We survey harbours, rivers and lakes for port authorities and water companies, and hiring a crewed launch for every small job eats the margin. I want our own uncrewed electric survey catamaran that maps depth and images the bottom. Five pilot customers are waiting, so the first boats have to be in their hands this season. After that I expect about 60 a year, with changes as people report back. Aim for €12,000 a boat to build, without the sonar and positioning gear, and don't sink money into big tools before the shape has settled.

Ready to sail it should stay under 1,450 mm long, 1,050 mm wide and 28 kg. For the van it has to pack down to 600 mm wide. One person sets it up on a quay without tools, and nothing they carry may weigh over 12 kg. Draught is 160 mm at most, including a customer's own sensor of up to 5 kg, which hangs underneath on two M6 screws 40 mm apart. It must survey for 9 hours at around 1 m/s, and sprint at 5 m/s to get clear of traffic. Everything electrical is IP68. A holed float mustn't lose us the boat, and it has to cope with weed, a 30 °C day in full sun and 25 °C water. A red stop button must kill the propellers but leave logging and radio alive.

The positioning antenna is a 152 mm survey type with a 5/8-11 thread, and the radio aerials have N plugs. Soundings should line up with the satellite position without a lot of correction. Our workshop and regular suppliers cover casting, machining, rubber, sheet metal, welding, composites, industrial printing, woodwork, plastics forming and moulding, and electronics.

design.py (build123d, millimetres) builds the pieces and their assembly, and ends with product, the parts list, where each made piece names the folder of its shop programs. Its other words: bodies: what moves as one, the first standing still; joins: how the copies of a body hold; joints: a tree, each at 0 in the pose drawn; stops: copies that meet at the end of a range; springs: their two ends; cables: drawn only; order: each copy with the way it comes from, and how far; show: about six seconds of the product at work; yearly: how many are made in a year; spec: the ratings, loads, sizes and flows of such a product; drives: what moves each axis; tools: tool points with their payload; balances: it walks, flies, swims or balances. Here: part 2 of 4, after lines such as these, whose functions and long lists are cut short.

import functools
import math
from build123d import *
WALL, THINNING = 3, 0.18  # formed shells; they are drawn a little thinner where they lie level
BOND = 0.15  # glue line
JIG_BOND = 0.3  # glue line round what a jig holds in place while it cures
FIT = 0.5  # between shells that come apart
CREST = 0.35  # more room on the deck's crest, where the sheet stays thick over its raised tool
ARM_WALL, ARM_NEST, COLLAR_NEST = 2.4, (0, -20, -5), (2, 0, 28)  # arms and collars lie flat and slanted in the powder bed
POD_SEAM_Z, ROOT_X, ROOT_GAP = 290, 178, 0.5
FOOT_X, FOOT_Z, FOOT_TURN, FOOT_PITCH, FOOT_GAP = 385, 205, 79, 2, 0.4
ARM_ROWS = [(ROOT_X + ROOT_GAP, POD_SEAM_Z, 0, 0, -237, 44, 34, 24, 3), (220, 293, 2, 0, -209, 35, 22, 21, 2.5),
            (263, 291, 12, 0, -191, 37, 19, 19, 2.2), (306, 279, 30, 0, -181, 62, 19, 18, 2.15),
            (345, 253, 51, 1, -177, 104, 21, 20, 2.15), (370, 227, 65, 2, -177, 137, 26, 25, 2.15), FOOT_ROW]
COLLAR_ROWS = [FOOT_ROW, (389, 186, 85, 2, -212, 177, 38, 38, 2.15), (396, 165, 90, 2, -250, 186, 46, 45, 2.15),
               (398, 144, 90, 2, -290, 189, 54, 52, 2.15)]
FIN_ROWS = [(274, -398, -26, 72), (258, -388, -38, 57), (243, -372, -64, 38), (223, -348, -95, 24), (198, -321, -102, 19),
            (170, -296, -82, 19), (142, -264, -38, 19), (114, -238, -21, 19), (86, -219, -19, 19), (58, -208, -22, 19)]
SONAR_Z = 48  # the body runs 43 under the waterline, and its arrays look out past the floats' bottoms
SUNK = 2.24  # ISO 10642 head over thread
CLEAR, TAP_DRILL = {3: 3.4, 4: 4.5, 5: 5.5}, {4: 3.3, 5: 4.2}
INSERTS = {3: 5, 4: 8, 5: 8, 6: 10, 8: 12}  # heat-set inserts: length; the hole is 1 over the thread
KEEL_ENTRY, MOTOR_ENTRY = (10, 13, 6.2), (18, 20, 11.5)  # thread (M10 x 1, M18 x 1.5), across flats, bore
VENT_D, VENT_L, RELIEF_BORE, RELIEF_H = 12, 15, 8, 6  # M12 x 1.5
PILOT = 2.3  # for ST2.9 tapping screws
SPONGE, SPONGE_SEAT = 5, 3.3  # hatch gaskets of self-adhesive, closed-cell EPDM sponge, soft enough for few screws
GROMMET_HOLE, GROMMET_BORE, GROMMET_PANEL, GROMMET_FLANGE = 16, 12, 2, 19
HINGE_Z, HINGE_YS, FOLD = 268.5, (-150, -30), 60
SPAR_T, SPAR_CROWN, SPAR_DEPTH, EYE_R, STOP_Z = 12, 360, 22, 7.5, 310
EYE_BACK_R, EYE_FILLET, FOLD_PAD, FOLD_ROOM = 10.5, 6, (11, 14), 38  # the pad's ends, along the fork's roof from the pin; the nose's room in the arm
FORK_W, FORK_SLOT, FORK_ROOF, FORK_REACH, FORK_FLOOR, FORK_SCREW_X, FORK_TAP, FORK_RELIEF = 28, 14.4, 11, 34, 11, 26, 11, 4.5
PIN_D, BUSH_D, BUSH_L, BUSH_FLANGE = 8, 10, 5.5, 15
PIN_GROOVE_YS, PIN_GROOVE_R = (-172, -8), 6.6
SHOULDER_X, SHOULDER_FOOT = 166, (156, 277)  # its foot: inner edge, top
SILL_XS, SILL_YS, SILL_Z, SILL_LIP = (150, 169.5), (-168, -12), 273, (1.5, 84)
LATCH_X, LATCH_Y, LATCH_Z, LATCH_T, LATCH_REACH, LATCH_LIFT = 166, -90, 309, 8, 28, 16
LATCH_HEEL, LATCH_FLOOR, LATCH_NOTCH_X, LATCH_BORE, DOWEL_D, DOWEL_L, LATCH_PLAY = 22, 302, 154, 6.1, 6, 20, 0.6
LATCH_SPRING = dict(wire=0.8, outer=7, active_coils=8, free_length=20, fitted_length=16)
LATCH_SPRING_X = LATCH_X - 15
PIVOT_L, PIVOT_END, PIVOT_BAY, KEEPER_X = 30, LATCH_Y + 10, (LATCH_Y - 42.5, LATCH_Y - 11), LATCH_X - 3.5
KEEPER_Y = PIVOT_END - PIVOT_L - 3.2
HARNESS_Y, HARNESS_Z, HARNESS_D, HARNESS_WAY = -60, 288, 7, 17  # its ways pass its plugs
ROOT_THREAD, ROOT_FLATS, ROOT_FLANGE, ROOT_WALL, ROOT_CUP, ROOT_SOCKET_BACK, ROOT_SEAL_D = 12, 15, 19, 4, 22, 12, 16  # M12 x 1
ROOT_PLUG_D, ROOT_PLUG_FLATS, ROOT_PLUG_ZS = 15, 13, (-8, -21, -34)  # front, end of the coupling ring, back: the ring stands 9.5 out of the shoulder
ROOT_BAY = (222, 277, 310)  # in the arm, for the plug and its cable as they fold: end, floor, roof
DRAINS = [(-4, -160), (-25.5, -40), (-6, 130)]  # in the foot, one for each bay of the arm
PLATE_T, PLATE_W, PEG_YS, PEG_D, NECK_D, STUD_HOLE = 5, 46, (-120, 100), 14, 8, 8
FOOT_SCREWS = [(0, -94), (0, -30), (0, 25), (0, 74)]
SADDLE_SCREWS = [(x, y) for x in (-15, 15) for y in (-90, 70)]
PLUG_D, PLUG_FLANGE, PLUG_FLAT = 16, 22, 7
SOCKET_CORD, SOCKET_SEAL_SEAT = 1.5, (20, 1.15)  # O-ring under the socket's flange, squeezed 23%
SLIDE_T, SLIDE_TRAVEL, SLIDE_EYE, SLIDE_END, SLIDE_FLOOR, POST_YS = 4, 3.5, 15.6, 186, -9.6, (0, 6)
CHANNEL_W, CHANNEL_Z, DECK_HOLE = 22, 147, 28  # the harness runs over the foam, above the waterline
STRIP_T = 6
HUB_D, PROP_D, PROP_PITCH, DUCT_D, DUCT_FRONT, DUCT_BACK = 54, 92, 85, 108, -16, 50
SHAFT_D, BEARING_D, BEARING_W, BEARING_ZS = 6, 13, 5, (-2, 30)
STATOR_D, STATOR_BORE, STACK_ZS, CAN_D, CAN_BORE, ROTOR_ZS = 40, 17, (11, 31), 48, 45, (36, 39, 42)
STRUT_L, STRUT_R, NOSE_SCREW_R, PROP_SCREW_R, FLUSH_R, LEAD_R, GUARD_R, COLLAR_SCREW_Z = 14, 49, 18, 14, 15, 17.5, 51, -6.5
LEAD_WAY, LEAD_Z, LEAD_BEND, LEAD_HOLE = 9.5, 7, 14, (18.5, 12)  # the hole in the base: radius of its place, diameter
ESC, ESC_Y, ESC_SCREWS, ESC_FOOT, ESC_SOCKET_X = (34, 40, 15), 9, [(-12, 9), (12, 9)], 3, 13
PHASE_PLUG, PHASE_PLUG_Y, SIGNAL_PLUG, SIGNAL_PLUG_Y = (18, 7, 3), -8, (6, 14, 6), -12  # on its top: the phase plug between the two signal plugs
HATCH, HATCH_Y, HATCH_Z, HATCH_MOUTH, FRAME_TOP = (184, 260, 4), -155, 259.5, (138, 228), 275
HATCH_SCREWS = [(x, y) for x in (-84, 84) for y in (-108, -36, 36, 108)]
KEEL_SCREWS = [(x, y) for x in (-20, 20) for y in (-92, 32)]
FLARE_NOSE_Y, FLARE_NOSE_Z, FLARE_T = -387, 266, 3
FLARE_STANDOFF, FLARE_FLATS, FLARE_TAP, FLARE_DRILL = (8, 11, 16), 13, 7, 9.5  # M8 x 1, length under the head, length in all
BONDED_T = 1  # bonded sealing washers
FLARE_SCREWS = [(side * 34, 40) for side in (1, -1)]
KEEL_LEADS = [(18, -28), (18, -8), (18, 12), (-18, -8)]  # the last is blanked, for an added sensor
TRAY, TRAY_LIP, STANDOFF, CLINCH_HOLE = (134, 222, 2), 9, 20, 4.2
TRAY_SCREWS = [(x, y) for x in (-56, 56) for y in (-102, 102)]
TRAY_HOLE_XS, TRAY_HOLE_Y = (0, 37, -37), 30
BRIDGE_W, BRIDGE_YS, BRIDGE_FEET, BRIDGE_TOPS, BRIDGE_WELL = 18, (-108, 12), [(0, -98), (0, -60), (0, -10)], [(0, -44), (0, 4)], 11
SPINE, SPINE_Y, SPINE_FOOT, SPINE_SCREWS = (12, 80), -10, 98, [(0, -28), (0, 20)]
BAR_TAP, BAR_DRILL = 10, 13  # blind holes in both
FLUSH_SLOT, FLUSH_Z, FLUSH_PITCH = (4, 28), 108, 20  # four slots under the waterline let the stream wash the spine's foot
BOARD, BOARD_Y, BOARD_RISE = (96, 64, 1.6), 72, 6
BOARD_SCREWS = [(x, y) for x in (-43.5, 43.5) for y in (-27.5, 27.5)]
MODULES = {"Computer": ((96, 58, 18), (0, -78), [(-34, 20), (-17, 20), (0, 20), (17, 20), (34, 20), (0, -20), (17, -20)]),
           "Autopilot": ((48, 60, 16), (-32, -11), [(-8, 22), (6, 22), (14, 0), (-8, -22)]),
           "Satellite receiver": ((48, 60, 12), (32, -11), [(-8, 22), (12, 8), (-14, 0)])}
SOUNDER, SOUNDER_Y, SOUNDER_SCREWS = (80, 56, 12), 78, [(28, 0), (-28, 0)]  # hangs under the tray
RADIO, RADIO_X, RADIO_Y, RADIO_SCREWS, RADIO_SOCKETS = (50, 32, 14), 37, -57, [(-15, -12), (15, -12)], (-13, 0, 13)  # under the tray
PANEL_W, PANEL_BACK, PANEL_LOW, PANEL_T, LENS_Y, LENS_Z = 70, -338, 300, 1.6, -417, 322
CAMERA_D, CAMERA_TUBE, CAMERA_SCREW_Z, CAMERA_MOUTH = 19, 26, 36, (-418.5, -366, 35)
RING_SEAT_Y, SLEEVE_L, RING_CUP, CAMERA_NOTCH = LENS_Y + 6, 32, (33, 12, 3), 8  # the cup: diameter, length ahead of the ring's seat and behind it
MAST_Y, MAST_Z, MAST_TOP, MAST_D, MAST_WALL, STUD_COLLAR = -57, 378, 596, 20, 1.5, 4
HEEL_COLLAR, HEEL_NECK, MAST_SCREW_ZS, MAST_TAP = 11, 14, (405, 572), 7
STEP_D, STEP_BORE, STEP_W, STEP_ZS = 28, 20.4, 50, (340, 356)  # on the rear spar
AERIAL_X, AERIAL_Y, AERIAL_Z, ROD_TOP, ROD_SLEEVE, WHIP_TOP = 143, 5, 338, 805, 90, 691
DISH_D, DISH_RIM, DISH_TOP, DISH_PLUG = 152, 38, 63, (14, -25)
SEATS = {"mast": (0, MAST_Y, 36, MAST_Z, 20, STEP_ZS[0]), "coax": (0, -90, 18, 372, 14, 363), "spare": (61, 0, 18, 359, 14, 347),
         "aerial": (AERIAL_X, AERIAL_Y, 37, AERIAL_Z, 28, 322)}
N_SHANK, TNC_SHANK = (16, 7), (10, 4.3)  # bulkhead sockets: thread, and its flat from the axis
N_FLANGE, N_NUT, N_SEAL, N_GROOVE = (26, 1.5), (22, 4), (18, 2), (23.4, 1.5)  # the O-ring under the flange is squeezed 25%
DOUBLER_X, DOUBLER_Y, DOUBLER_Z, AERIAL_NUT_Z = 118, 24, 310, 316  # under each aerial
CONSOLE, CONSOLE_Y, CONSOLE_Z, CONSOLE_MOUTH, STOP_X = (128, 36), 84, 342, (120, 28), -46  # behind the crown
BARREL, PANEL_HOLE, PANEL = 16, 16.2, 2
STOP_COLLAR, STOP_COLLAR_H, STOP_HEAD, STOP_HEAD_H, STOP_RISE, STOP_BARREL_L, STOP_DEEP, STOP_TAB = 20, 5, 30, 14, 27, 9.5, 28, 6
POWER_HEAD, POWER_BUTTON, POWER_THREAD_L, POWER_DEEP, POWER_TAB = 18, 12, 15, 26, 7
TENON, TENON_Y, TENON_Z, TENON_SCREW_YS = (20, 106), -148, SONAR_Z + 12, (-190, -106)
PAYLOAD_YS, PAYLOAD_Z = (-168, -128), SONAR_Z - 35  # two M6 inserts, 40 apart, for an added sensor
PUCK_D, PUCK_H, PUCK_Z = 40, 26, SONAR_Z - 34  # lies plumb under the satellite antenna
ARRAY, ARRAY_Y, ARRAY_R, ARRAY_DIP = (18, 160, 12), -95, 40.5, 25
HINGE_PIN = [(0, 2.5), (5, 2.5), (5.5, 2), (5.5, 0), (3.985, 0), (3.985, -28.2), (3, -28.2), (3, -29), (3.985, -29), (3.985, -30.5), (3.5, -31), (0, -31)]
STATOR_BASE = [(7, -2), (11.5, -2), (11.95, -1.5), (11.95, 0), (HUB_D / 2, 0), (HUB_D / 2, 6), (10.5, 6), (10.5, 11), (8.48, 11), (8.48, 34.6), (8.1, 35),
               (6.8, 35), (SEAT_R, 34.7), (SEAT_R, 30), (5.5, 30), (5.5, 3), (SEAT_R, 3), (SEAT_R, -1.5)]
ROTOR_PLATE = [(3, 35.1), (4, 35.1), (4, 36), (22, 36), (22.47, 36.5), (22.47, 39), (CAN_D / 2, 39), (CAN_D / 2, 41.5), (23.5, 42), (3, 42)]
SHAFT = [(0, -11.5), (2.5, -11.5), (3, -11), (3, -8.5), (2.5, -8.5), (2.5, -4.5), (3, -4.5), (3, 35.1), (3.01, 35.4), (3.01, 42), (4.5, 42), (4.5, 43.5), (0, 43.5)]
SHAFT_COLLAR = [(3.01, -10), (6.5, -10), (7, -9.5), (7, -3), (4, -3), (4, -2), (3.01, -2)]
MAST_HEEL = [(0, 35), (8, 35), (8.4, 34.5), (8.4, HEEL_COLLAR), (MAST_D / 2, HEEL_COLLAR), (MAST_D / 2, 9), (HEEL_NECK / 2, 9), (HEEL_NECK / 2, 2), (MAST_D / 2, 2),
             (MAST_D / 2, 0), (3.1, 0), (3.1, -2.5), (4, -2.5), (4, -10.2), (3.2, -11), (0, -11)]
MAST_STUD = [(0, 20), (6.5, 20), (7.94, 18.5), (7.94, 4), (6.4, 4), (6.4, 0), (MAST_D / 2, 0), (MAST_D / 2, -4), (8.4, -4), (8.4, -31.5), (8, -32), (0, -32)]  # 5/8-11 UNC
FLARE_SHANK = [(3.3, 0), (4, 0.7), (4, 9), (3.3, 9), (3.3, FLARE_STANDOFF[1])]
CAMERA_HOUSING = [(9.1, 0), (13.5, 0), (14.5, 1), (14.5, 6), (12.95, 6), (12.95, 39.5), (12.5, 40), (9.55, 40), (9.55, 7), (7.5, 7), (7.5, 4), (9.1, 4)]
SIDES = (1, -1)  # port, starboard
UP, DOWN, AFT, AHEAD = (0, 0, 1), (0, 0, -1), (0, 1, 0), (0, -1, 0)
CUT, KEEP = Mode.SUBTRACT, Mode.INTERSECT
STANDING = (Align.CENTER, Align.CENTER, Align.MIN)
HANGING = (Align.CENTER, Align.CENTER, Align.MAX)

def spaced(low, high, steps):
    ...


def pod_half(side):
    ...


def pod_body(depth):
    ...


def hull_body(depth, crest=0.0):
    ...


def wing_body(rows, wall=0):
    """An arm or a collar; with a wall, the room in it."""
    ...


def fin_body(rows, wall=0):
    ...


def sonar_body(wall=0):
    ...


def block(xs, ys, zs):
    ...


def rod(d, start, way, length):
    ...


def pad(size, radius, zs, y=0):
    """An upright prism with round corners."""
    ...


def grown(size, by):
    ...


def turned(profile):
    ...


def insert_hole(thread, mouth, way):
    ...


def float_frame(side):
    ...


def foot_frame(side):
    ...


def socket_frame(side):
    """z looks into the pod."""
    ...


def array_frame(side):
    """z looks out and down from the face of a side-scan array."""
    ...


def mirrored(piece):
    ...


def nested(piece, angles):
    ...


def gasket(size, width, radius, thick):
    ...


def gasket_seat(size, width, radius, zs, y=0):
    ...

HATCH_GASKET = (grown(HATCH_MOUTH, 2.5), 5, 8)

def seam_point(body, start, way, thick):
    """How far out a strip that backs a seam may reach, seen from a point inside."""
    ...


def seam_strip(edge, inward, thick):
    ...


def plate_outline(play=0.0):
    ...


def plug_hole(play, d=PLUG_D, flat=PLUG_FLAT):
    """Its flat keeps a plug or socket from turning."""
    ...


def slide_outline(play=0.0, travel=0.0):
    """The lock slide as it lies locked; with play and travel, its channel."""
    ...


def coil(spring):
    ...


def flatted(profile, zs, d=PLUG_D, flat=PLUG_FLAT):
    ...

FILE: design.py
@functools.cache
def collar():
    foot = foot_frame(1)
    solid = [block((-60, 60), (-300, 300), (-17, 20)), rod(DECK_HOLE + 18, (0, HARNESS_Y, 0), DOWN, 80), *[rod(21, (0, y, 0), DOWN, 24) for y in PEG_YS]]
    deeper = (*COLLAR_ROWS[-1][:1], COLLAR_ROWS[-1][1] - 4, *COLLAR_ROWS[-1][2:])
    room = wing_body([*COLLAR_ROWS[:-1], deeper], 4).cut(*[foot * s for s in solid])
    channel = extrude(Pos(0, 0, SLIDE_FLOOR) * slide_outline(0.3, SLIDE_TRAVEL - 0.3), amount=12) - block((-2.7, 2.7), POST_YS, (-20, -PLATE_T))
    rooms = [block((-60, 60), (-300, 300), (-FOOT_GAP, 20)), extrude(plate_outline(0.2), amount=-PLATE_T), channel,
             block((-2.7, 2.7), (POST_YS[0] - 26, POST_YS[0]), (SLIDE_FLOOR - 1, 0)), rod(PLUG_D + 0.2, (0, HARNESS_Y, 0), DOWN, 80),
             rod(SOCKET_SEAL_SEAT[0], (0, HARNESS_Y, SLIDE_FLOOR - SOCKET_SEAL_SEAT[1]), UP, 3),
             *[rod(PEG_D + 1.5, (0, y, 0), DOWN, 21) for y in PEG_YS], *[insert_hole(4, (x, y, -PLATE_T), DOWN) for x, y in SADDLE_SCREWS]]
    with BuildPart() as saddle:
        add(wing_body(COLLAR_ROWS))
        add(room, mode=CUT)
        add(float_frame(1) * hull_body(-BOND, CREST), mode=CUT)
        for cut in rooms:
            add(foot * cut, mode=CUT)
    return nested(saddle.part, COLLAR_NEST)


def make_port_collar():
    return collar()


def make_starboard_collar():
    return mirrored(collar())


# ======== Arms and their folds ========
def fork_outline(play=0.0, relief=True, root=6):
    """About the hinge: x outboard, y up. The edge on x = 0 is the stop that carries the pod afloat."""
    top = STOP_Z - HINGE_Z
    with BuildSketch(mode=Mode.PRIVATE) as outline:
        with BuildLine():
            knuckle = CenterArc((0, 0), EYE_R, 90, 240)
            flank = PolarLine(knuckle @ 1, (FORK_FLOOR - (knuckle @ 1).Y) / math.sin(math.radians(60)), 60)
            Polyline(flank @ 1, (FORK_REACH, FORK_FLOOR), (FORK_REACH, top - 7), (0, top), knuckle @ 0)
        make_face()
        fillet(outline.vertices().sort_by_distance(flank @ 1)[0], root)
        if relief:  # lets the cutter finish the stop
            with Locations((0, EYE_R + FORK_RELIEF)):
                Circle(FORK_RELIEF, mode=CUT)
        if play:
            offset(amount=play)
    return outline.sketch


def make_hinge_fork():
    """Lies on its cheek."""
    outline = fork_outline()
    with BuildPart() as fork:
        extrude(outline, amount=FORK_W / 2, both=True)
        add(block((-20, 40), (-20, FORK_ROOF), (-FORK_SLOT / 2, FORK_SLOT / 2)), mode=CUT)
        Cylinder(PIN_D / 2, 2 * FORK_W, mode=CUT)
        add([rod(4, (FORK_SCREW_X, FORK_FLOOR, 0), AFT, FORK_TAP), rod(3.3, (FORK_SCREW_X, FORK_FLOOR, 0), AFT, FORK_TAP + 3)], mode=CUT)
    return fork.part


def make_hinge_pin():
    return turned(HINGE_PIN)


def make_hinge_bush():
    return turned([(4, 1), (BUSH_FLANGE / 2, 1), (BUSH_FLANGE / 2, 0), (BUSH_D / 2, 0), (BUSH_D / 2, 1.5 - BUSH_L), (4.7, 1 - BUSH_L), (4, 1 - BUSH_L)])


def make_hinge_clip():
    with BuildPart() as clip:
        with BuildSketch():
            Circle(6)
            Circle(3, mode=CUT)
            Polygon((0, 2.3), (7, 3.2), (7, -3.2), (0, -2.3), align=None, mode=CUT)
        extrude(amount=0.7)
    return clip.part


def make_cross_spar():
    """An arch from hinge to hinge, flat in x and y. Each eye's deep back runs out in a nose, whose pad stops the folded arm."""
    across, along = Vector(1, 0).rotate(Axis.Z, 90 - FOLD), Vector(1, 0).rotate(Axis.Z, -FOLD)
    eye, step, sole = Vector(ROOT_X, HINGE_Z), SILL_XS[1] + BOND, SILL_Z + BOND
    heel, tip = [eye + across * FORK_ROOF + along * reach for reach in FOLD_PAD]
    chin = tip - across * (tip.Y - HINGE_Z + EYE_R) / across.Y  # level with the eye's underside
    with BuildPart() as spar:
        with BuildSketch() as outline:
            with BuildLine():
                back, ring = CenterArc(eye, EYE_BACK_R, 90, -FOLD), CenterArc(eye, EYE_R, -90, -70)
                RadiusArc((0, SPAR_CROWN), (SHOULDER_X - 2, STOP_Z + 8), 341)
                Polyline((SHOULDER_X - 2, STOP_Z + 8), (SHOULDER_X - 2, STOP_Z), (ROOT_X, STOP_Z), back @ 0)
                Polyline(back @ 1, heel, tip, chin, ring @ 0)
                Polyline(ring @ 1, (step, HINGE_Z + 1), (step, sole), (152, sole), (138, 299))
                RadiusArc((138, 299), (0, SPAR_CROWN - SPAR_DEPTH), -264)
                Line((0, SPAR_CROWN - SPAR_DEPTH), (0, SPAR_CROWN))
            make_face()
            fillet(outline.vertices().sort_by_distance(back @ 0)[0], EYE_FILLET)
            with Locations(eye):
                Circle(BUSH_D / 2, mode=CUT)
            mirror(about=Plane.YZ)
        extrude(amount=SPAR_T / 2, both=True)
    return spar.part


def make_latch_lever():
    """About its pivot: the hook drops over the arm's pin, the spring lifts the heel."""
    face, roof = LATCH_REACH + DOWEL_D / 2 + LATCH_PLAY, DOWEL_D / 2 + LATCH_PLAY
    with BuildPart() as lever:
        with BuildSketch():
            Polygon((-LATCH_HEEL, -1), (-9, -1), (-5, -6), (12, -6), (21, 0), (LATCH_REACH - 4, roof), (face, roof), (face, -5), (face + 1.5, -5), (face + 8, 1.5),
                    (48, 2), (48, 5.5), (30, 12), (12, 15.5), (-4, 20), (-9, 5), (-LATCH_HEEL, 4), align=None)
            Circle(LATCH_BORE / 2, mode=CUT)
        extrude(amount=LATCH_T / 2, both=True)
    return lever.part


def make_latch_spring():
    return coil(LATCH_SPRING)


def dowel(length):
    r = DOWEL_D / 2
    return turned([(0, 0), (r - 0.5, 0), (r, 0.5), (r, length - 0.5), (r - 0.5, length), (0, length)])


def around(middle, width):
    return middle - width / 2, middle + width / 2


def pin_groove():
    return rod(2 * PIN_GROOVE_R, (ROOT_X, PIN_GROOVE_YS[0], HINGE_Z), AFT, PIN_GROOVE_YS[1] - PIN_GROOVE_YS[0])


@functools.cache
def arm():
    foot, strike_x, bay = foot_frame(1), LATCH_X + LATCH_REACH, around(HARNESS_Y, 26)
    tall = (150, 350)
    solid = [block((170, ROOT_X + 5), (-300, 300), tall), block((170, 217), (HINGE_YS[0] - 18, HINGE_YS[1] + 18), tall),
             block((170, 237), around(LATCH_Y, 28), (LATCH_FLOOR - 4, 350)), *[block((170, 450), around(y, 3), tall) for y in HINGE_YS],
             foot * block((-60, 60), (-300, 300), (-20, 9)), foot * block((-12, 12), (PEG_YS[0] - 13, PEG_YS[1] + 13), (0, 17))]
    room = wing_body(ARM_ROWS, ARM_WALL).cut(*solid)
    socket = extrude(Plane.XZ * fork_outline(0.1, relief=False), amount=FORK_W / 2 + JIG_BOND, both=True)
    lip = extrude(Plane.XZ * Polygon((-1, 0.3), (-1, -6), (10, -6), align=None), amount=300, both=True)
    slot = around(LATCH_Y, LATCH_T + 2 * FIT)
    rooms = [pin_groove(), Pos(ROOT_X, 0, HINGE_Z) * lip,
             block((170, 220), slot, (LATCH_FLOOR, 350)), Pos(219, 0, 0) * pad((26, 20), 8, (LATCH_FLOOR, 350), LATCH_Y),
             block((170, ROOT_BAY[0]), bay, ROOT_BAY[1:]), block((170, strike_x + 3.5), bay, (300, LATCH_Z + 3.5)),
             rod(LATCH_BORE, (strike_x, LATCH_Y - DOWEL_L / 2, LATCH_Z), AFT, DOWEL_L + 10)]
    for y in HINGE_YS:
        screw = Vector(ROOT_X + FORK_SCREW_X, y, HINGE_Z + FORK_FLOOR)
        rooms += [Pos(ROOT_X, y, HINGE_Z) * socket, rod(FOLD_ROOM, (ROOT_X, y - FORK_SLOT / 2, HINGE_Z), AFT, FORK_SLOT), rod(CLEAR[4], screw, DOWN, 20),
                  rod(8.4, screw - (0, 0, 3), DOWN, 20), rod(16, (300, y - 4, 282), AFT, 8)]
    rooms += [foot * cut for cut in (block((-60, 60), (-300, 300), (-20, FOOT_GAP)), extrude(plate_outline(0.2), amount=PLATE_T),
                                     rod(PLUG_FLANGE + 0.2, (0, HARNESS_Y, 0), UP, 9), rod(HARNESS_WAY, (0, HARNESS_Y, 0), UP, 18),
                                     *[rod(17, (0, y, 0), UP, 17.5) for y in PEG_YS], *[insert_hole(4, (x, y, PLATE_T), UP) for x, y in FOOT_SCREWS],
                                     *[rod(3, (x, y, 0), UP, 11) for x, y in DRAINS])]
    with BuildPart() as wing:
        add(wing_body(ARM_ROWS))
        add(room, mode=CUT)
        for cut in rooms:
            add(cut, mode=CUT)
    return nested(wing.part, ARM_NEST)


def make_port_arm():
    return arm()


def make_starboard_arm():
    return mirrored(arm())


@functools.cache
def shoulder():
    """Closes the pod's end, joins its two shells and holds the latch. Its latch pocket and pivot bay open only outward."""
    slot, wall, spring_z = around(LATCH_Y, LATCH_T + 2 * FIT), 3, LATCH_Z - 1 - LATCH_SPRING["fitted_length"]
    blank = block((SHOULDER_X, 190), (-300, 100), (250, 350)).fuse(
        block((LATCH_X - LATCH_HEEL - 6, 170), (PIVOT_BAY[1], PIVOT_END + wall), (spring_z - wall, 350)),
        block((KEEPER_X - INSERTS[3] - 1.5 - wall, 170), (PIVOT_BAY[0] - wall, PIVOT_BAY[1] + 1), around(LATCH_Z, 16)),
        block((SHOULDER_FOOT[0], 170), PIN_GROOVE_YS, (250, SHOULDER_FOOT[1])))
    with BuildPart() as rib:
        add(blank)
        add(pod_body(WALL + BOND), mode=KEEP)
        with BuildSketch(Plane.YZ.offset(SHOULDER_X)):  # lightening pockets
            with Locations((-192, 292)):
                SlotOverall(50, 24)
            with Locations((2, 291)):
                SlotOverall(32, 20)
        extrude(amount=7, mode=CUT)
        add(block((140, 190), (SILL_YS[0] - JIG_BOND, SILL_YS[1] + JIG_BOND), (250, SILL_Z + BOND)), mode=CUT)
        add(pin_groove(), mode=CUT)
        for y in HINGE_YS:
            add(block((150, 190), around(y, SPAR_T + 2 * JIG_BOND), (250, STOP_Z + BOND)), mode=CUT)
            add(rod(2 * EYE_R + 1.4, (ROOT_X, y - FORK_W / 2 - 0.5, HINGE_Z), AFT, FORK_W + 1), mode=CUT)
        add(block((LATCH_X - LATCH_HEEL - 3, LATCH_X + 7), slot, (LATCH_FLOOR, 350)), mode=CUT)
        add(block((LATCH_X - 8, LATCH_X + 7), slot, (LATCH_FLOOR - 2, 350)), mode=CUT)
        add(block((LATCH_X, 190), slot, (LATCH_Z - 6, 350)), mode=CUT)
        add(rod(LATCH_SPRING["outer"] + 0.8, (LATCH_SPRING_X, LATCH_Y, spring_z), UP, 20), mode=CUT)
        add(block((LATCH_SPRING_X, 190), around(LATCH_Y, 4), (spring_z, spring_z + 4)), mode=CUT)  # drains the spring's well
        add(block((KEEPER_X, 190), PIVOT_BAY, around(LATCH_Z, 10)), mode=CUT)
        add(rod(LATCH_BORE, (LATCH_X, PIVOT_END + BOND, LATCH_Z), AHEAD, PIVOT_L), mode=CUT)
        add(insert_hole(3, (KEEPER_X, KEEPER_Y, LATCH_Z), (-1, 0, 0)), mode=CUT)
        add(socket_frame(1) * rod(ROOT_THREAD + 0.3, (0, 0, 0), DOWN, 10), mode=CUT)
        add(socket_frame(1) * rod(ROOT_SEAL_D, (0, 0, 0), DOWN, SOCKET_SEAL_SEAT[1]), mode=CUT)
        add(socket_frame(1) * rod(ROOT_CUP, (0, 0, -ROOT_WALL - 3), DOWN, 30), mode=CUT)
        with BuildSketch(socket_frame(1) * Pos(0, 0, -ROOT_WALL)):  # holds the socket's nut
            RegularPolygon(ROOT_FLATS / 2 + 0.3, 6, major_radius=False)
        extrude(amount=-4, mode=CUT)
    return rib.part


@functools.cache
def sill():
    """Lies on the belly along the hinge, and shuts the slots in which the spars enter the shoulder. Its lip lies against the belly's routed edge."""
    edge, ys = SILL_XS[1] + BOND, around(LATCH_Y, SILL_LIP[1])
    lip = block((edge, edge + SILL_LIP[0]), ys, (250, SILL_Z)) & pod_body(FIT)
    with BuildPart() as strip:
        add(block(SILL_XS, SILL_YS, (250, SILL_Z)))
        add(pod_body(WALL + BOND), mode=KEEP)
        add([block((edge - 1, edge + 1), ys, (SILL_Z - 3, SILL_Z)), lip])
    return strip.part


def make_port_sill():
    return sill()


def make_starboard_sill():
    return mirrored(sill())


def make_root_socket():
    """Goes in from behind, with its lead and the board's plug on it."""
    r = ROOT_THREAD / 2
    with BuildPart() as socket:
        add(turned([(0, -14), (r, -14), (r, 5), (5, ROOT_SOCKET_BACK), (0, ROOT_SOCKET_BACK)]))
        add(hexagon(ROOT_FLANGE, 3.5, ROOT_THREAD - 1))
    return socket.part


def make_root_plug():
    """Its coupling ring turns on the keyed, moulded body, by finger or by spanner."""
    (front, ring, back), r = ROOT_PLUG_ZS, ROOT_PLUG_D / 2
    with BuildPart() as plug:
        add(turned([(0, -14), (ROOT_THREAD / 2, -14), (ROOT_THREAD / 2, front), (r, front), (r, ring), (6, ring), (6, back + 4), (5, back), (0, back)]))
        with BuildSketch(Plane.XY.offset(ring)):
            Circle(ROOT_PLUG_D)
            RegularPolygon(ROOT_PLUG_FLATS / 2, 6, major_radius=False, mode=CUT)
        extrude(amount=8, mode=CUT)
    return plug.part


def make_port_shoulder():
    return shoulder()


def make_starboard_shoulder():
    return mirrored(shoulder())


# ======== Pod ========
def crown_openings():
    front, back, wide = CAMERA_MOUTH
    with BuildSketch(mode=Mode.PRIVATE) as openings:
        for x, y, _, _, spigot, _ in SEATS.values():
            with Locations(*{(x, y), (-x if x == AERIAL_X else x, y)}):
                Circle(spigot / 2 + 0.25)
        with Locations((0, (front + back) / 2)):
            RectangleRounded(wide, back - front, 8)
        with Locations((0, CONSOLE_Y)):
            SlotOverall(*CONSOLE_MOUTH)
        with Locations(*[(side * (LATCH_NOTCH_X + 18), LATCH_Y) for side in SIDES]):
            RectangleRounded(36, LATCH_T + 2, 3.5)
    return openings.sketch


def belly_openings():
    with BuildSketch(mode=Mode.PRIVATE) as openings:
        with Locations((0, HATCH_Y)):
            RectangleRounded(*grown(HATCH, 0.5), 16.5)
        with Locations(*[(side * (ROOT_X + 1.5), sum(PIN_GROOVE_YS) / 2) for side in SIDES]):
            RectangleRounded(20, PIN_GROOVE_YS[1] - PIN_GROOVE_YS[0] + 2, 3.5)
        with Locations((0, FLARE_NOSE_Y)):
            Circle(5.25)
    return openings.sketch


def make_pod_crown():
    openings = Pos(0, 0, POD_SEAM_Z - 1) * crown_openings()
    with BuildPart() as crown:
        add(pod_half(1))
        extrude(openings, amount=100, mode=CUT)
    return crown.part


def make_pod_belly():
    openings = Pos(0, 0, POD_SEAM_Z - 8) * belly_openings()
    with BuildPart() as belly:
        add(pod_half(-1))
        extrude(openings, amount=-40, mode=CUT)
    return belly.part


def pod_strip(way, width):
    """Backs the seam between crown and belly, from shoulder to shoulder."""
    edge = [seam_point(pod_body(WALL + BOND), (x, LATCH_Y, POD_SEAM_Z), way, STRIP_T) for x in spaced(0.5 - SHOULDER_X, SHOULDER_X - 0.5, 31)]
    return seam_strip(edge, Vector(way) * -width, STRIP_T)


def make_nose_strip():
    return pod_strip(AHEAD, 16)


def make_tail_strip():
    return pod_strip(AFT, 11)


def make_hatch_frame():
    seat = HATCH_Z + HATCH[2]
    flange = pad(grown(HATCH, 12), 28, (seat, FRAME_TOP), HATCH_Y) & pod_body(WALL + 2 * BOND)
    ring = pad(grown(HATCH, 0.35), 16.35, (seat, FRAME_TOP), HATCH_Y)
    rooms = [pad(HATCH_MOUTH, 6, (250, 300), HATCH_Y), gasket_seat(*HATCH_GASKET, (seat - 1, seat + SPONGE_SEAT), HATCH_Y)]
    with BuildPart() as frame:
        add([flange, ring])
        add(rooms, mode=CUT)
        add([insert_hole(4, (x, HATCH_Y + y, seat), UP) for x, y in HATCH_SCREWS], mode=CUT)
    return frame.part


def make_flare_seat():
    """Bonded through the belly."""
    mouth = (0, FLARE_NOSE_Y, FLARE_NOSE_Z)
    with BuildPart() as boss:
        add(rod(22, mouth, UP, 14))
        add(pod_body(WALL + BOND / 2), mode=KEEP)
        add(rod(10, mouth, UP, 14))
        add(insert_hole(4, mouth, UP), mode=CUT)
    return boss.part


def make_hatch_gasket():
    return gasket(*HATCH_GASKET, SPONGE)

def make_service_hatch():
    """Carries the tray above and the keel beneath"""
    with BuildPart() as hatch:
        with BuildSketch():
            RectangleRounded(HATCH[0], HATCH[1], 16)
            with Locations(*KEEL_SCREWS, *SPINE_SCREWS):
                Circle(CLEAR[5] / 2, mode=CUT)
            with Locations(*KEEL_LEADS):
                Circle(KEEL_ENTRY[0] / 2, mode=CUT)
            with Locations(*FLARE_SCREWS):
                Circle(FLARE_STANDOFF[0] / 2, mode=CUT)
        extrude(amount=HATCH[2])
        with Locations(*[Location((x, y, 0), (180, 0, 0)) for x, y in HATCH_SCREWS + TRAY_SCREWS + BRIDGE_FEET]):
            CounterSinkHole(CLEAR[4] / 2, SUNK * 2, counter_sink_angle=90)
    return hatch.part


def blind_thread(d, mouth, way):
    return [rod(d, mouth, way, BAR_TAP), rod(TAP_DRILL[d], mouth, way, BAR_DRILL)]


def make_heat_bridge():
    """Stands on the hatch under the tray's middle, bedded in thermal paste. Its well takes the head of the spine's fore screw."""
    with BuildPart() as bridge:
        add(block(around(0, BRIDGE_W), BRIDGE_YS, (0, STANDOFF)))
        for places, z, way in ((BRIDGE_FEET, 0, UP), (BRIDGE_TOPS, STANDOFF, DOWN)):
            for x, y in places:
                add(blind_thread(4, (x, y, z), way), mode=CUT)
        with Locations(SPINE_SCREWS[0]):
            Hole(BRIDGE_WELL / 2)
    return bridge.part


def make_heat_spine():
    """Hangs from the hatch, bedded in heat-conducting sealant."""
    with BuildPart() as spine:
        with Locations((0, SPINE_Y)):
            Box(*SPINE, HATCH_Z - SPINE_FOOT, align=HANGING)
        for x, y in SPINE_SCREWS:
            add(blind_thread(5, (x, y, 0), DOWN), mode=CUT)
    return spine.part


def make_flare_standoff():
    """Screwed down through the hatch onto a bonded washer. Its closed end keeps the flare screw's thread out of the pod."""
    d, neck, length = FLARE_STANDOFF
    with BuildPart() as standoff:
        with BuildSketch(Plane.XY.offset(neck)):
            RegularPolygon(FLARE_FLATS / 2, 6, major_radius=False)
        extrude(amount=length - neck)
        add(turned([(0, 0), *FLARE_SHANK, (0, neck)]))
        add([rod(4, (0, 0, 0), UP, FLARE_TAP), rod(TAP_DRILL[4], (0, 0, 0), UP, FLARE_DRILL)], mode=CUT)
    return standoff.part


def module_screws(size):
    """At two corners; a wide module has them in the middle of its ends."""
    return [(side * (size[0] / 2 - 5), -side * (size[1] / 2 - 5) * (size[1] > size[0])) for side in SIDES]


def clinch_places():
    places = [(x, BOARD_Y + y) for x, y in BOARD_SCREWS] + [(x, SOUNDER_Y) for x, _ in SOUNDER_SCREWS]
    places += [(side * RADIO_X + x, RADIO_Y - y) for side in SIDES for x, y in RADIO_SCREWS]
    return places + [(place[0] + x, place[1] + y) for size, place, _ in MODULES.values() for x, y in module_screws(size)]


def make_tray():
    wide, long, t = TRAY
    with BuildPart() as tray:
        with BuildSketch(Plane.XZ):
            with Locations((0, t - 20)):
                RectangleRounded(wide, 40, 2 * t)
                RectangleRounded(wide - 2 * t, 40 - 2 * t, t, mode=CUT)
            with Locations((0, t - TRAY_LIP / 2)):
                Rectangle(wide, TRAY_LIP, mode=KEEP)
        extrude(amount=long / 2, both=True)
        with BuildSketch():
            with Locations(*TRAY_SCREWS, *BRIDGE_TOPS):
                Circle(CLEAR[4] / 2)
            with Locations(*clinch_places()):
                Circle(CLINCH_HOLE / 2)
            with Locations(*[(x, TRAY_HOLE_Y) for x in TRAY_HOLE_XS]):
                Circle(GROMMET_HOLE / 2)
        extrude(amount=t, mode=CUT)
    return tray.part


def make_power_board():
    with BuildPart() as board:
        with BuildSketch():
            Rectangle(BOARD[0], BOARD[1])
            with Locations(*BOARD_SCREWS):
                Circle(1.6, mode=CUT)
        extrude(amount=BOARD[2])
    return board.part


def cased(size, screws, sockets=(), fins=0, foot=4, ends=()):
    """A bought module: its case, screw wells down to its foot, and keyed sockets on top and at its ends (x, way, width)."""
    with BuildPart() as module:
        with BuildSketch():
            RectangleRounded(size[0], size[1], 3)
        extrude(amount=size[2])
        if fins:
            with Locations((0, 0, size[2])), GridLocations(6, 0, fins, 1):
                Box(3, size[1] - 32, 6, mode=CUT)
        with Locations(*[(x, y, size[2]) for x, y in screws]):
            CounterBoreHole(1.7, 3.2, size[2] - foot)
        for x, y in sockets:
            with Locations((x, y, size[2])):
                Box(10, 7, 3, align=STANDING)
        for x, side, wide in ends:
            with Locations((x, side * (size[1] / 2 + 1.2), size[2] - 4.5)):
                Box(wide, 3.6, 8)
    return module.part


def module(name, fins=0):
    size, _, sockets = MODULES[name]
    return cased(size, module_screws(size), sockets, fins)


def make_computer():
    return module("Computer", 13)


def make_autopilot():
    return module("Autopilot")


def make_satellite_receiver():
    return module("Satellite receiver")


def make_sonar_transceiver():
    return cased(SOUNDER, SOUNDER_SCREWS, ends=[(0, 1, 14), (22, 1, 22)])


def make_radio():
    return cased(RADIO, RADIO_SCREWS, ends=[(x, -1, 10) for x in RADIO_SOCKETS])


def make_speed_controller():
    with BuildPart() as controller:
        add(cased(ESC, ESC_SCREWS, foot=ESC_FOOT, ends=[(side * ESC_SOCKET_X, -1, 7) for side in SIDES]))
        with Locations((0, PHASE_PLUG_Y, ESC[2])):
            Box(*PHASE_PLUG, align=STANDING)
        with Locations(*[(side * ESC_SOCKET_X, SIGNAL_PLUG_Y, ESC[2]) for side in SIDES]):
            Box(*SIGNAL_PLUG, align=STANDING)
    return controller.part


def make_leak_sensor():
    with BuildPart() as sensor:
        Box(14, 22, 5, align=STANDING)
    return sensor.part


def make_camera_panel():
    """Its sleeve meets the skin all round: on top it runs in under it, and below a cup shuts the recess of the lens ring."""
    ring_seat, (d, ahead, behind) = Vector(0, RING_SEAT_Y, LENS_Z), RING_CUP
    hollow = pod_body(-BOND) - rod(d, ring_seat + (0, behind, 0), AHEAD, ahead + behind)
    with BuildPart() as panel:
        add(block(around(0, PANEL_W), (-440, PANEL_BACK), (PANEL_LOW, 380)))
        add(pod_body(-PANEL_T), mode=KEEP)
        add(hollow, mode=CUT)
        add(rod(CAMERA_TUBE + 5, ring_seat, AFT, SLEEVE_L))
        add([rod(CAMERA_TUBE, (0, LENS_Y, LENS_Z), AFT, 60), rod(29.6, ring_seat, AHEAD, 20)], mode=CUT)
        add(rod(CAMERA_NOTCH, (0, LENS_Y + CAMERA_SCREW_Z, LENS_Z), DOWN, CAMERA_TUBE), mode=CUT)  # clears the camera's thumb screw
    return panel.part


def make_camera_housing():
    with BuildPart() as housing:
        add(turned(CAMERA_HOUSING))
        add(rod(3, (0, 0, CAMERA_SCREW_Z), (1, 0, 0), 20), mode=CUT)
    return housing.part


def make_camera_window():
    return turned([(0, 0), (9, 0), (9, 2), (0, 2)])


def make_camera():
    r = CAMERA_D / 2
    return turned([(0, -1), (3, -0.6), (5, 0.6), (7, 0.6), (7, 0), (r, 0), (r, 46), (4, 50), (0, 50)])


def socket_hole(x, y, shank):
    """A D-hole for a bulkhead socket, its flat toward the boat's middle."""
    return extrude(Pos(x, y, DOUBLER_Z - 10) * Rot(0, 0, 90) * plug_hole(0.15, *shank), amount=100)


def seat(name, shank):
    """Gives a fitting a level face on the crown."""
    x, y, d, top, spigot, end = SEATS[name]
    with BuildPart() as boss:
        with Locations((x, y, top)):
            Cylinder(d / 2, 36, align=HANGING)
        fillet(boss.edges().sort_by(Axis.Z)[-1], d / 24)
        add(pod_body(-BOND), mode=CUT)
        add(rod(spigot, (x, y, end), UP, top - end))
        add(socket_hole(x, y, shank) if shank else insert_hole(8, (x, y, top), DOWN), mode=CUT)
    return boss.part


def make_mast_foot():
    return seat("mast", None)


def make_mast_step():
    """Takes the mast foot's spigot, so that a push on the mast goes to the rear spar and does not bend the crown."""
    back = HINGE_YS[1] - SPAR_T / 2 - BOND - MAST_Y
    with BuildPart() as step:
        with BuildSketch():
            Circle(STEP_D / 2)
            with Locations((0, back - 2)):
                Rectangle(STEP_W, 4)
            make_hull()
            Circle(STEP_BORE / 2, mode=CUT)
        extrude(amount=STEP_ZS[1] - STEP_ZS[0])
        chamfer(step.faces().sort_by(Axis.Z)[-1].inner_wires()[0].edges(), 1)
    return step.part


def make_coax_seat():
    return seat("coax", TNC_SHANK)


def make_spare_seat():
    return seat("spare", TNC_SHANK)


@functools.cache
def aerial_seat():
    """The socket's flange lies flush in its top, over an O-ring in a groove."""
    with BuildPart() as boss:
        add(seat("aerial", N_SHANK))
        with BuildSketch(Plane((AERIAL_X, AERIAL_Y, AERIAL_Z))):
            Circle(N_FLANGE[0] / 2 + 0.2)
        extrude(amount=-N_FLANGE[1], mode=CUT)
        with BuildSketch(Plane((AERIAL_X, AERIAL_Y, AERIAL_Z - N_FLANGE[1]))):
            Circle(N_GROOVE[0] / 2)
            Circle(N_SEAL[0] / 2, mode=CUT)
        extrude(amount=-N_GROOVE[1], mode=CUT)
    return boss.part


def make_port_aerial_seat():
    return aerial_seat()


def make_starboard_aerial_seat():
    return mirrored(aerial_seat())


@functools.cache
def doubler():
    """The aerial's nut draws it up under the crown. It is bonded to the rear spar and the shoulder, which take a push on the aerial."""
    x, y, _, _, spigot, end = SEATS["aerial"]
    with BuildPart() as backing:
        add(block((DOUBLER_X, SHOULDER_X - BOND), (HINGE_YS[1] + SPAR_T / 2 + BOND, DOUBLER_Y), (DOUBLER_Z, 360)))
        add(pod_body(WALL + BOND), mode=KEEP)
        add([socket_hole(x, y, N_SHANK), rod(spigot + 0.5, (x, y, end - FIT), UP, 30), rod(N_NUT[0] + 10, (x, y, AERIAL_NUT_Z), DOWN, 10)], mode=CUT)
    return backing.part


def make_port_doubler():
    return doubler()


def make_starboard_doubler():
    return mirrored(doubler())


def make_console():
    """The rear deck, for stop button, main switch and vent."""
    with BuildPart() as console:
        with BuildSketch(Plane((0, CONSOLE_Y, CONSOLE_Z))):
            SlotOverall(*CONSOLE)
        extrude(amount=-44)
        fillet(console.edges().group_by(Axis.Z)[-1], 2)
        add(pod_body(-BOND), mode=CUT)
        with BuildSketch(Plane((0, CONSOLE_Y, CONSOLE_Z - PANEL))):
            SlotOverall(*CONSOLE_MOUTH)
        extrude(amount=-44, mode=CUT)
        with Locations((STOP_X, CONSOLE_Y, CONSOLE_Z), (0, CONSOLE_Y, CONSOLE_Z)):
            Hole(PANEL_HOLE / 2, 10)
        with Locations((-STOP_X, CONSOLE_Y, CONSOLE_Z)):
            Hole(VENT_D / 2 + 0.15, 10)
    return console.part


def make_stop_body():
    with BuildPart() as body:
        Cylinder(STOP_COLLAR / 2, STOP_COLLAR_H, align=STANDING)
        fillet(body.edges().group_by(Axis.Z)[-1], 1.2)
        Cylinder(BARREL / 2, STOP_BARREL_L, align=HANGING)
        with Locations((0, 0, STOP_COLLAR_H)):
            Cylinder(0.41 * BARREL + 0.15, 10, mode=CUT)  # the head's stem slides here
    return body.part


def make_stop_head():
    r = 0.19 * STOP_HEAD
    with BuildPart() as head:
        with Locations((0, 0, STOP_RISE)):
            Cylinder(STOP_HEAD / 2, STOP_HEAD_H, align=HANGING)
        fillet(head.edges().group_by(Axis.Z)[-1], STOP_HEAD_H / 2)
        fillet(head.edges().group_by(Axis.Z)[0], 1.5)
        with Locations((0, 0, STOP_COLLAR_H - 0.8)):
            Cylinder(0.41 * BARREL, STOP_RISE - STOP_COLLAR_H - 2, align=STANDING)
        with BuildSketch(Plane.XY.offset(STOP_RISE)):  # arrows that show the way to turn
            for angle in (0, 120, 240):
                SlotArc(CenterArc((0, 0), r, angle, 60), 0.035 * STOP_HEAD)
            with PolarLocations(r, 3):
                RegularPolygon(0.07 * STOP_HEAD, 3, rotation=30)
        extrude(amount=-0.7, mode=CUT)
    return head.part


def make_stop_nut():
    with BuildPart() as nut:
        with Locations((0, 0, -PANEL - 2)):
            Cylinder(STOP_COLLAR / 2, 4)
            with PolarLocations(STOP_COLLAR / 2, 12):
                Cylinder(1, 4, mode=CUT)
            Cylinder(BARREL / 2, 4, mode=CUT)
    return nut.part


def make_stop_contacts():
    with BuildPart() as contacts:
        with Locations((0, 0, -STOP_BARREL_L)):
            Box(STOP_COLLAR, STOP_COLLAR, 6, align=HANGING)
        fillet(contacts.edges().filter_by(Axis.Z), 2)
        with Locations((0, 0, -STOP_DEEP)):
            with GridLocations(8.8, 0, 2, 1):
                Box(8.5, 17.8, STOP_DEEP - STOP_BARREL_L - 6, align=STANDING)
            with GridLocations(8.8, 13.32, 2, 2):
                Box(2.8, 0.5, STOP_TAB, align=HANGING)
    return contacts.part


def make_power_switch():
    with BuildPart() as body:
        Cylinder(POWER_HEAD / 2, 2, align=STANDING)
        chamfer(body.edges().sort_by(Axis.Z)[-1], 0.8)
        Cylinder(BARREL / 2, POWER_THREAD_L, align=HANGING)
        Cylinder(BARREL / 2 - 1, POWER_DEEP, align=HANGING)
        with Locations((0, 0, -POWER_DEEP)), GridLocations(4, 6, 3, 2):
            Box(0.5, 2.8, POWER_TAB, align=HANGING)
        add([rod(1.2, (-5, y, 2 - POWER_DEEP - POWER_TAB), (1, 0, 0), 10) for y in (-3, 3)], mode=CUT)
        add(rod(POWER_BUTTON + 0.2, (0, 0, -3.1), UP, 9), mode=CUT)
    return body.part


def make_power_button():
    with BuildPart() as button:
        with Locations((0, 0, -0.5)):
            Cylinder(POWER_BUTTON / 2, 2.8, align=STANDING)
        fillet(button.edges().sort_by(Axis.Z)[-1], 0.25)
    return button.part


def make_power_nut():
    with BuildPart() as nut:
        with BuildSketch(Plane.XY.offset(-PANEL)):
            RegularPolygon(POWER_HEAD / 2, 6, major_radius=False)
            Circle(BARREL / 2 + 0.04, mode=CUT)
        extrude(amount=-3)
    return nut.part


def make_vent():
    with BuildPart() as vent:
        add(turned([(0, 6), (6, 6), (7, 5), (7, 0), (VENT_D / 2, 0), (VENT_D / 2, -VENT_L), (0, -VENT_L)]))
        with BuildSketch():
            RegularPolygon(7.5, 6, major_radius=False)
        extrude(amount=3)
    return vent.part


def make_relief_vent():
    """It breathes through a membrane; at 0.3 bar its cap lifts and opens the whole bore."""
    with BuildPart() as vent:
        add(make_vent())
        add(rod(RELIEF_BORE, (0, 0, RELIEF_H / 2), DOWN, RELIEF_H / 2 + VENT_L), mode=CUT)
    return vent.part


# ======== Mast and aerials ========
def make_mast():
    with BuildPart() as mast:
        with BuildSketch():
            Circle(MAST_D / 2)
            Circle(MAST_D / 2 - MAST_WALL, mode=CUT)
        extrude(amount=MAST_TOP - MAST_Z - HEEL_COLLAR - STUD_COLLAR)
        add([rod(CLEAR[3], (0, 0, z - MAST_Z - HEEL_COLLAR), AHEAD, MAST_D) for z in MAST_SCREW_ZS], mode=CUT)
    return mast.part


def mast_plug(profile, z):
    """Bonded into the tube and locked by a screw at height z."""
    mouth = (0, MAST_WALL - MAST_D / 2, z)
    with BuildPart() as plug:
        add(turned(profile))
        add([rod(3, mouth, AFT, MAST_TAP), rod(2.5, mouth, AFT, MAST_TAP + 2)], mode=CUT)
    return plug.part


def make_mast_heel():
    return mast_plug(MAST_HEEL, MAST_SCREW_ZS[0] - MAST_Z)


def make_mast_stud():
    return mast_plug(MAST_STUD, MAST_SCREW_ZS[1] - MAST_TOP)


def make_antenna_base():
    r = DISH_D / 2
    with BuildPart() as base:
        with BuildSketch(Plane.XZ):
            with BuildLine():
                Polyline((0, DISH_RIM), (0, 22), (7.94, 22), (7.94, 0), (17, 0), (20, 6))
                Spline((20, 6), (27, 19), (42, 28), (r - 3, DISH_RIM - 3))
                Polyline((r - 3, DISH_RIM - 3), (r - 3, DISH_RIM), (0, DISH_RIM))
            make_face()
        revolve(axis=Axis.Z)
        add(rod(16, (*DISH_PLUG, 18), DOWN, 18), mode=CUT)
        add([rod(14, (*DISH_PLUG, 18), UP, 12), rod(11, (*DISH_PLUG, 10), UP, 10)])  # TNC socket
    return base.part


def make_radome():
    r = DISH_D / 2
    with BuildPart() as radome:
        with BuildSketch(Plane.XZ):
            with BuildLine():
                Polyline((0, DISH_TOP), (0, DISH_RIM), (r - 3, DISH_RIM), (r - 3, DISH_RIM - 3), (r, DISH_RIM - 2), (r, DISH_RIM + 1), (r - 1, DISH_RIM + 4))
                Spline((r - 1, DISH_RIM + 4), (45, DISH_TOP - 6), (0, DISH_TOP), tangents=[(-1, 0.8), (-1, 0)])
            make_face()
        revolve(axis=Axis.Z)
    return radome.part


def make_rod_antenna():
    top = ROD_TOP - AERIAL_Z
    return turned([(0, 19), (7.94, 19), (7.94, 8), (9.5, 8), (9.5, 26), (8.8, 27), (9.4, 28), (9.4, ROD_SLEEVE - 0.5), (9, ROD_SLEEVE), (9, top - 2), (7, top), (0, top)])


def make_whip_antenna():
    top = WHIP_TOP - AERIAL_Z
    turns = [point for z in range(110, 172, 4) for point in ((3.2, z), (4.2, z + 1), (4.2, z + 3))]  # its loading coil
    return turned([(0, 19), (7.94, 19), (7.94, 8), (11, 8), (11, 0.3), (17.5, 0.3), (17.5, 11), (13, 26), (13, 45), (2.5, 68), (1.5, 70), (1.5, 87), (5, 92), (5, 108), *turns,
                   (5, 175), (5, 189), (1.3, 195), (1.3, top - 8), (2.4, top - 7), (2.4, top - 1), (0, top)])


def make_aerial_socket():
    """N bulkhead socket, 5/8-24 UNEF."""
    r, flange, under = N_SHANK[0] / 2, N_FLANGE[0] / 2, -N_FLANGE[1]
    return flatted([(0, 18), (7.94, 18), (7.94, 8), (9, 8), (9, 0), (flange, 0), (flange, under), (r, under), (r, -26), (6, -26), (6, -34), (0, -34)], (-26, under), *N_SHANK)


def make_coax_socket():
    """TNC bulkhead socket, 7/16-28 UNEF."""
    r = TNC_SHANK[0] / 2
    return flatted([(0, 10), (5.5, 10), (5.5, 2), (7.5, 2), (7.5, 0), (r, 0), (r, -17), (0, -17)], (-17, 0), *TNC_SHANK)


def make_coax_plug():
    return turned([(0, 8), (5.5, 8), (5.5, 0), (7, 0), (7, 5), (6.2, 6), (7, 7), (7, 12), (4, 14), (0, 14)])


def make_coax_cap():
    return turned([(0, 8), (5.5, 8), (5.5, 0), (7, 0), (7, 8.5), (6, 9.5), (2, 9.5), (2, 12), (2.8, 12.5), (2.8, 14), (0, 14)])


# ======== Keel ========
def keel_way():
    return pad((14, 50), 6, (SONAR_Z, SONAR_Z + 45), TENON_Y)


def flare_points():
    """Where the flare's three screws enter their threads."""
    return [Vector(0, FLARE_NOSE_Y, FLARE_NOSE_Z)] + [Vector(x, HATCH_Y + y, HATCH_Z + HATCH[2] + BONDED_T - FLARE_STANDOFF[1]) for x, y in FLARE_SCREWS]


def make_keel_fin():
    screws, flare = ([(x, HATCH_Y + y, HATCH_Z) for x, y in places] for places in (KEEL_SCREWS, FLARE_SCREWS))
    room = (fin_body(FIN_ROWS, 2.5) & block((-80, 80), (-420, 0), (SONAR_Z + 40, HATCH_Z - 5))).cut(*[rod(14, at, DOWN, 30) for at in screws + flare])
    tenon = pad(TENON, 9, (TENON_Z, SONAR_Z + 38), TENON_Y)
    rooms = [pad(grown(HATCH, 0.5), 16.5, (HATCH_Z, 300), HATCH_Y), keel_way(),
             pad(grown(SPINE, 1), 1, (HATCH_Z - 6, 300), HATCH_Y + SPINE_Y), pad((50, 56), 7, (HATCH_Z - 6, 300), HATCH_Y + KEEL_LEADS[-1][1])]
    for at, d in zip(flare_points(), (22, *[FLARE_STANDOFF[0] + FIT] * 2)):
        rooms += [rod(d, at, UP, 12), rod(CLEAR[4], at, DOWN, FLARE_T), rod(8.4, at - (0, 0, FLARE_T), DOWN, 30)]
    with BuildPart() as fin:
        add(fin_body(FIN_ROWS))
        add(pod_body(-2 * FIT) - pad(grown(HATCH, -2), 14, (250, 300), HATCH_Y), mode=CUT)  # it stands clear of the belly
        add(sonar_body(-FIT), mode=CUT)
        add(tenon)
        add(room, mode=CUT)
        for cut in rooms:
            add(cut, mode=CUT)
        with BuildSketch(Plane.YZ), Locations((HATCH_Y + SPINE_Y, FLUSH_Z)), GridLocations(FLUSH_PITCH, 0, 4, 1):
            SlotOverall(*FLUSH_SLOT[::-1], rotation=90)
        extrude(amount=30, both=True, mode=CUT)
        add([insert_hole(5, screw, DOWN) for screw in screws] + [insert_hole(4, (0, y, TENON_Z), UP) for y in TENON_SCREW_YS], mode=CUT)
    return fin.part


def make_sonar_body():
    def niche(side, wall):
        return array_frame(side) * block(around(0, ARRAY[0] + 2 * wall), around(0, ARRAY[1] + 2 * wall), (-ARRAY[2] - (wall if wall > 1 else 0), 20))

    under, over = SONAR_Z - 50, SONAR_Z + 50
    solid = [niche(1, 2.5), niche(-1, 2.5), pad(grown(TENON, 3), 12, (TENON_Z - 5, over), TENON_Y), rod(PUCK_D + 5, (0, MAST_Y, under), UP, PUCK_Z + PUCK_H + 3 - under),
             *[rod(13, (0, y, under), UP, 60) for y in TENON_SCREW_YS]]
    rooms = [sonar_body(3).cut(*solid), niche(1, BOND), niche(-1, BOND), pad(grown(TENON, FIT), 9, (TENON_Z, over), TENON_Y), keel_way(),
             rod(PUCK_D + 2 * BOND, (0, MAST_Y, PUCK_Z + PUCK_H), DOWN, 50), rod(10, (0, MAST_Y, PUCK_Z + PUCK_H - 1), UP, 9),
             rod(12, (0, TENON_Y, under), UP, 25),  # drains fin and body, and takes an added sensor's lead
             *[array_frame(side) * rod(6, (0, TENON_Y - ARRAY_Y, -ARRAY[2] - 4), UP, 8) for side in SIDES],
             *[rod(d, (0, y, top), DOWN, 60) for y in TENON_SCREW_YS for d, top in ((CLEAR[4], TENON_Z), (8, TENON_Z - 5))]]
    with BuildPart() as body:
        add(sonar_body())
        for room in rooms:
            add(room, mode=CUT)
        add([rod(16, (0, y, PAYLOAD_Z), UP, 15) for y in PAYLOAD_YS])
        add([insert_hole(6, (0, y, PAYLOAD_Z), UP) for y in PAYLOAD_YS], mode=CUT)
    return body.part


def make_echosounder():
    r = PUCK_D / 2
    return turned([(0, 0), (r - 1, 0), (r, 1), (r, PUCK_H - 0.5), (r - 0.5, PUCK_H), (0, PUCK_H)])


def make_side_scan_array():
    with BuildPart() as array:
        Box(*ARRAY, align=HANGING)
        chamfer(array.edges().group_by(Axis.Z)[-1], 1)
    return array.part


# ======== Thruster ========
def make_stator_base():
    with BuildPart() as base:
        add(turned(STATOR_BASE))
        with Locations(*[(side * NOSE_SCREW_R, 0, 6) for side in SIDES]):
            Hole(1.5)
        with Locations((0, LEAD_HOLE[0], 6)):
            Hole(LEAD_HOLE[1] / 2)
    return base.part


def make_stator():
    """Nine wound teeth under epoxy, with a potted boss from which the three cores run ahead through the base."""
    low, high = STACK_ZS
    with BuildPart() as stator:
        with BuildSketch(Plane.XY.offset(low)):
            Circle(STATOR_D / 2)
            Circle(STATOR_D / 2 - 1.5, mode=CUT)
            with PolarLocations(STATOR_D / 2, 9, start_angle=110):
                Rectangle(6, 2, mode=CUT)
            Circle(11)
            Circle(STATOR_BORE / 2, mode=CUT)
        extrude(amount=high - low)
        with Locations((0, 0, (low + high) / 2)), PolarLocations(14.7, 9, start_angle=90):
            Box(8, 7.4, high - low + 6)
        add(rod(LEAD_WAY, (0, LEAD_R, LEAD_Z), UP, 1.5))
    return stator.part


def make_magnet_ring():
    low, high = STACK_ZS
    with BuildPart() as ring:
        add(turned([(CAN_BORE / 2, low - 2), (CAN_D / 2, low - 2), (CAN_D / 2, ROTOR_ZS[1]), (CAN_BORE / 2, ROTOR_ZS[1])]))
        with Locations((0, 0, (low + high) / 2)), PolarLocations(21.7, 12):
            Box(2.4, 8.5, high - low)
    return ring.part


def make_rotor_plate():
    with BuildPart() as plate:
        add(turned(ROTOR_PLATE))
        with Locations(*[(side * PROP_SCREW_R, 0, ROTOR_ZS[2]) for side in SIDES]):
            Hole(1.5)
        with Locations((0, 0, ROTOR_ZS[2])), PolarLocations(FLUSH_R, 4, start_angle=45):
            Hole(3)
    return plate.part


def make_rotor_shaft():
    return turned(SHAFT)


def make_shaft_collar():
    with BuildPart() as ring:
        add(turned(SHAFT_COLLAR))
        add(rod(3, (0, 0, COLLAR_SCREW_Z), (1, 0, 0), 10), mode=CUT)
    return ring.part


def make_bearing_inner():
    return turned([(SHAFT_D / 2, 0), (4.1, 0), (4.1, BEARING_W), (SHAFT_D / 2, BEARING_W)])


def make_bearing_outer():
    r = BEARING_D / 2
    return turned([(4.15, 0.3), (5.4, 0.3), (5.4, 0), (r, 0), (r, BEARING_W), (5.4, BEARING_W), (5.4, BEARING_W - 0.3), (4.15, BEARING_W - 0.3)])


@functools.cache
def propeller():
    back = ROTOR_ZS[2]
    with BuildPart() as blade:
        for r, chord, thick, skew in ((21, 26, 4.4, 0), (33, 40, 3.2, 2), (47, 30, 2, 7)):
            with BuildSketch(Plane.YZ.offset(r)), Locations((skew, 22)):
                Ellipse(chord / 2, thick / 2, rotation=math.degrees(math.atan(PROP_PITCH / (2 * math.pi * r))))
        loft()
        Cylinder(PROP_D / 2, 100, mode=KEEP)
    with BuildPart() as screw:
        add(turned([(0, 7), (HUB_D / 2, 7), (HUB_D / 2, back + 3), (HUB_D / 2 - 1, back + 4), (0, back + 4)]))
        with PolarLocations(0, 3):
            add(blade.part)
        add(turned([(0, 7), (CAN_D / 2 + 0.8, 7), (CAN_D / 2 + 0.2, 8), (CAN_D / 2 + 0.2, back), (5, back), (5, back + 4), (0, back + 4)]), mode=CUT)
        with Locations(*[(side * PROP_SCREW_R, 0, back + 4) for side in SIDES]):
            Hole(CLEAR[3] / 2, 5)
        with Locations((0, 0, back + 4)), PolarLocations(FLUSH_R, 4, start_angle=45):
            Hole(3, 5)
    return screw.part


def make_port_propeller():
    return propeller()


def make_starboard_propeller():
    return mirrored(propeller())


STRUTS = {0: 6.5, 90: 13, 180: 6.5, 270: 6.5}  # angle: thickness; the phase cores rise in the thick one


def radial(angle, r, z=-STRUT_L / 2):
    """A frame whose z points away from the shaft."""
    return Rot(0, 0, angle) * Pos(r, 0, z) * Rot(0, 90, 0)


def strut_section(angle, play=0.0, ahead=0):
    """x points ahead. The thick strut is square behind, where its channel opens."""
    thick = STRUTS[angle] + play
    with BuildSketch(mode=Mode.PRIVATE) as outline:
        with Locations((ahead / 2, 0)):
            SlotOverall(STRUT_L + ahead, thick)
        if angle == 90:
            Rectangle(STRUT_L / 2, thick, align=(Align.MAX, Align.CENTER))
    return outline.sketch


def make_strut_ring():
    """The channel for the phase cores is open aft from end to end, so that the ring slides on over them, and has a round floor and corner."""
    floor, bend = -(STRUT_L + LEAD_WAY) / 2, LEAD_BEND + LEAD_WAY / 2
    with BuildPart() as channel:
        with BuildSketch(Plane.YZ), Locations((STRUT_R / 8, floor)):
            RectangleRounded(2 * STRUT_R, 3 * bend, bend, align=Align.MIN)
        extrude(amount=LEAD_WAY / 2, both=True)
        fillet(channel.faces().filter_by(Axis.X).edges(), 4)
    with BuildPart() as ring:
        Cylinder(HUB_D / 2, STRUT_L, align=HANGING)
        for angle in STRUTS:
            extrude(radial(angle, 20) * strut_section(angle), amount=STRUT_R - 20)
            add(channel.part if angle == 90 else radial(angle, STRUT_R) * rod(PILOT, (0, 0, 0), DOWN, 13), mode=CUT)
        Hole(12.2)
        with Locations(*[(side * NOSE_SCREW_R, 0) for side in SIDES]):
            Hole(CLEAR[3] / 2)
    return ring.part


def make_nose_cone():
    with BuildPart() as cone:
        with BuildSketch(Plane.XZ):
            with Locations((0, -STRUT_L)):
                Ellipse(HUB_D / 2, 38)
                Ellipse(10, 34, mode=CUT)
                Rectangle(30, 40, align=(Align.MIN, Align.MAX), mode=KEEP)
        revolve(axis=Axis.Z)
        add(turned([(10, -STRUT_L), (11.85, -STRUT_L), (11.85, 1.5 - STRUT_L), (11.4, 2 - STRUT_L), (10, 2 - STRUT_L)]))
        with Locations(*[Location((side * NOSE_SCREW_R, 0, -52), (180, 0, 0)) for side in SIDES]):
            CounterBoreHole(CLEAR[3] / 2, 3.2, 32, 42)
    return cone.part
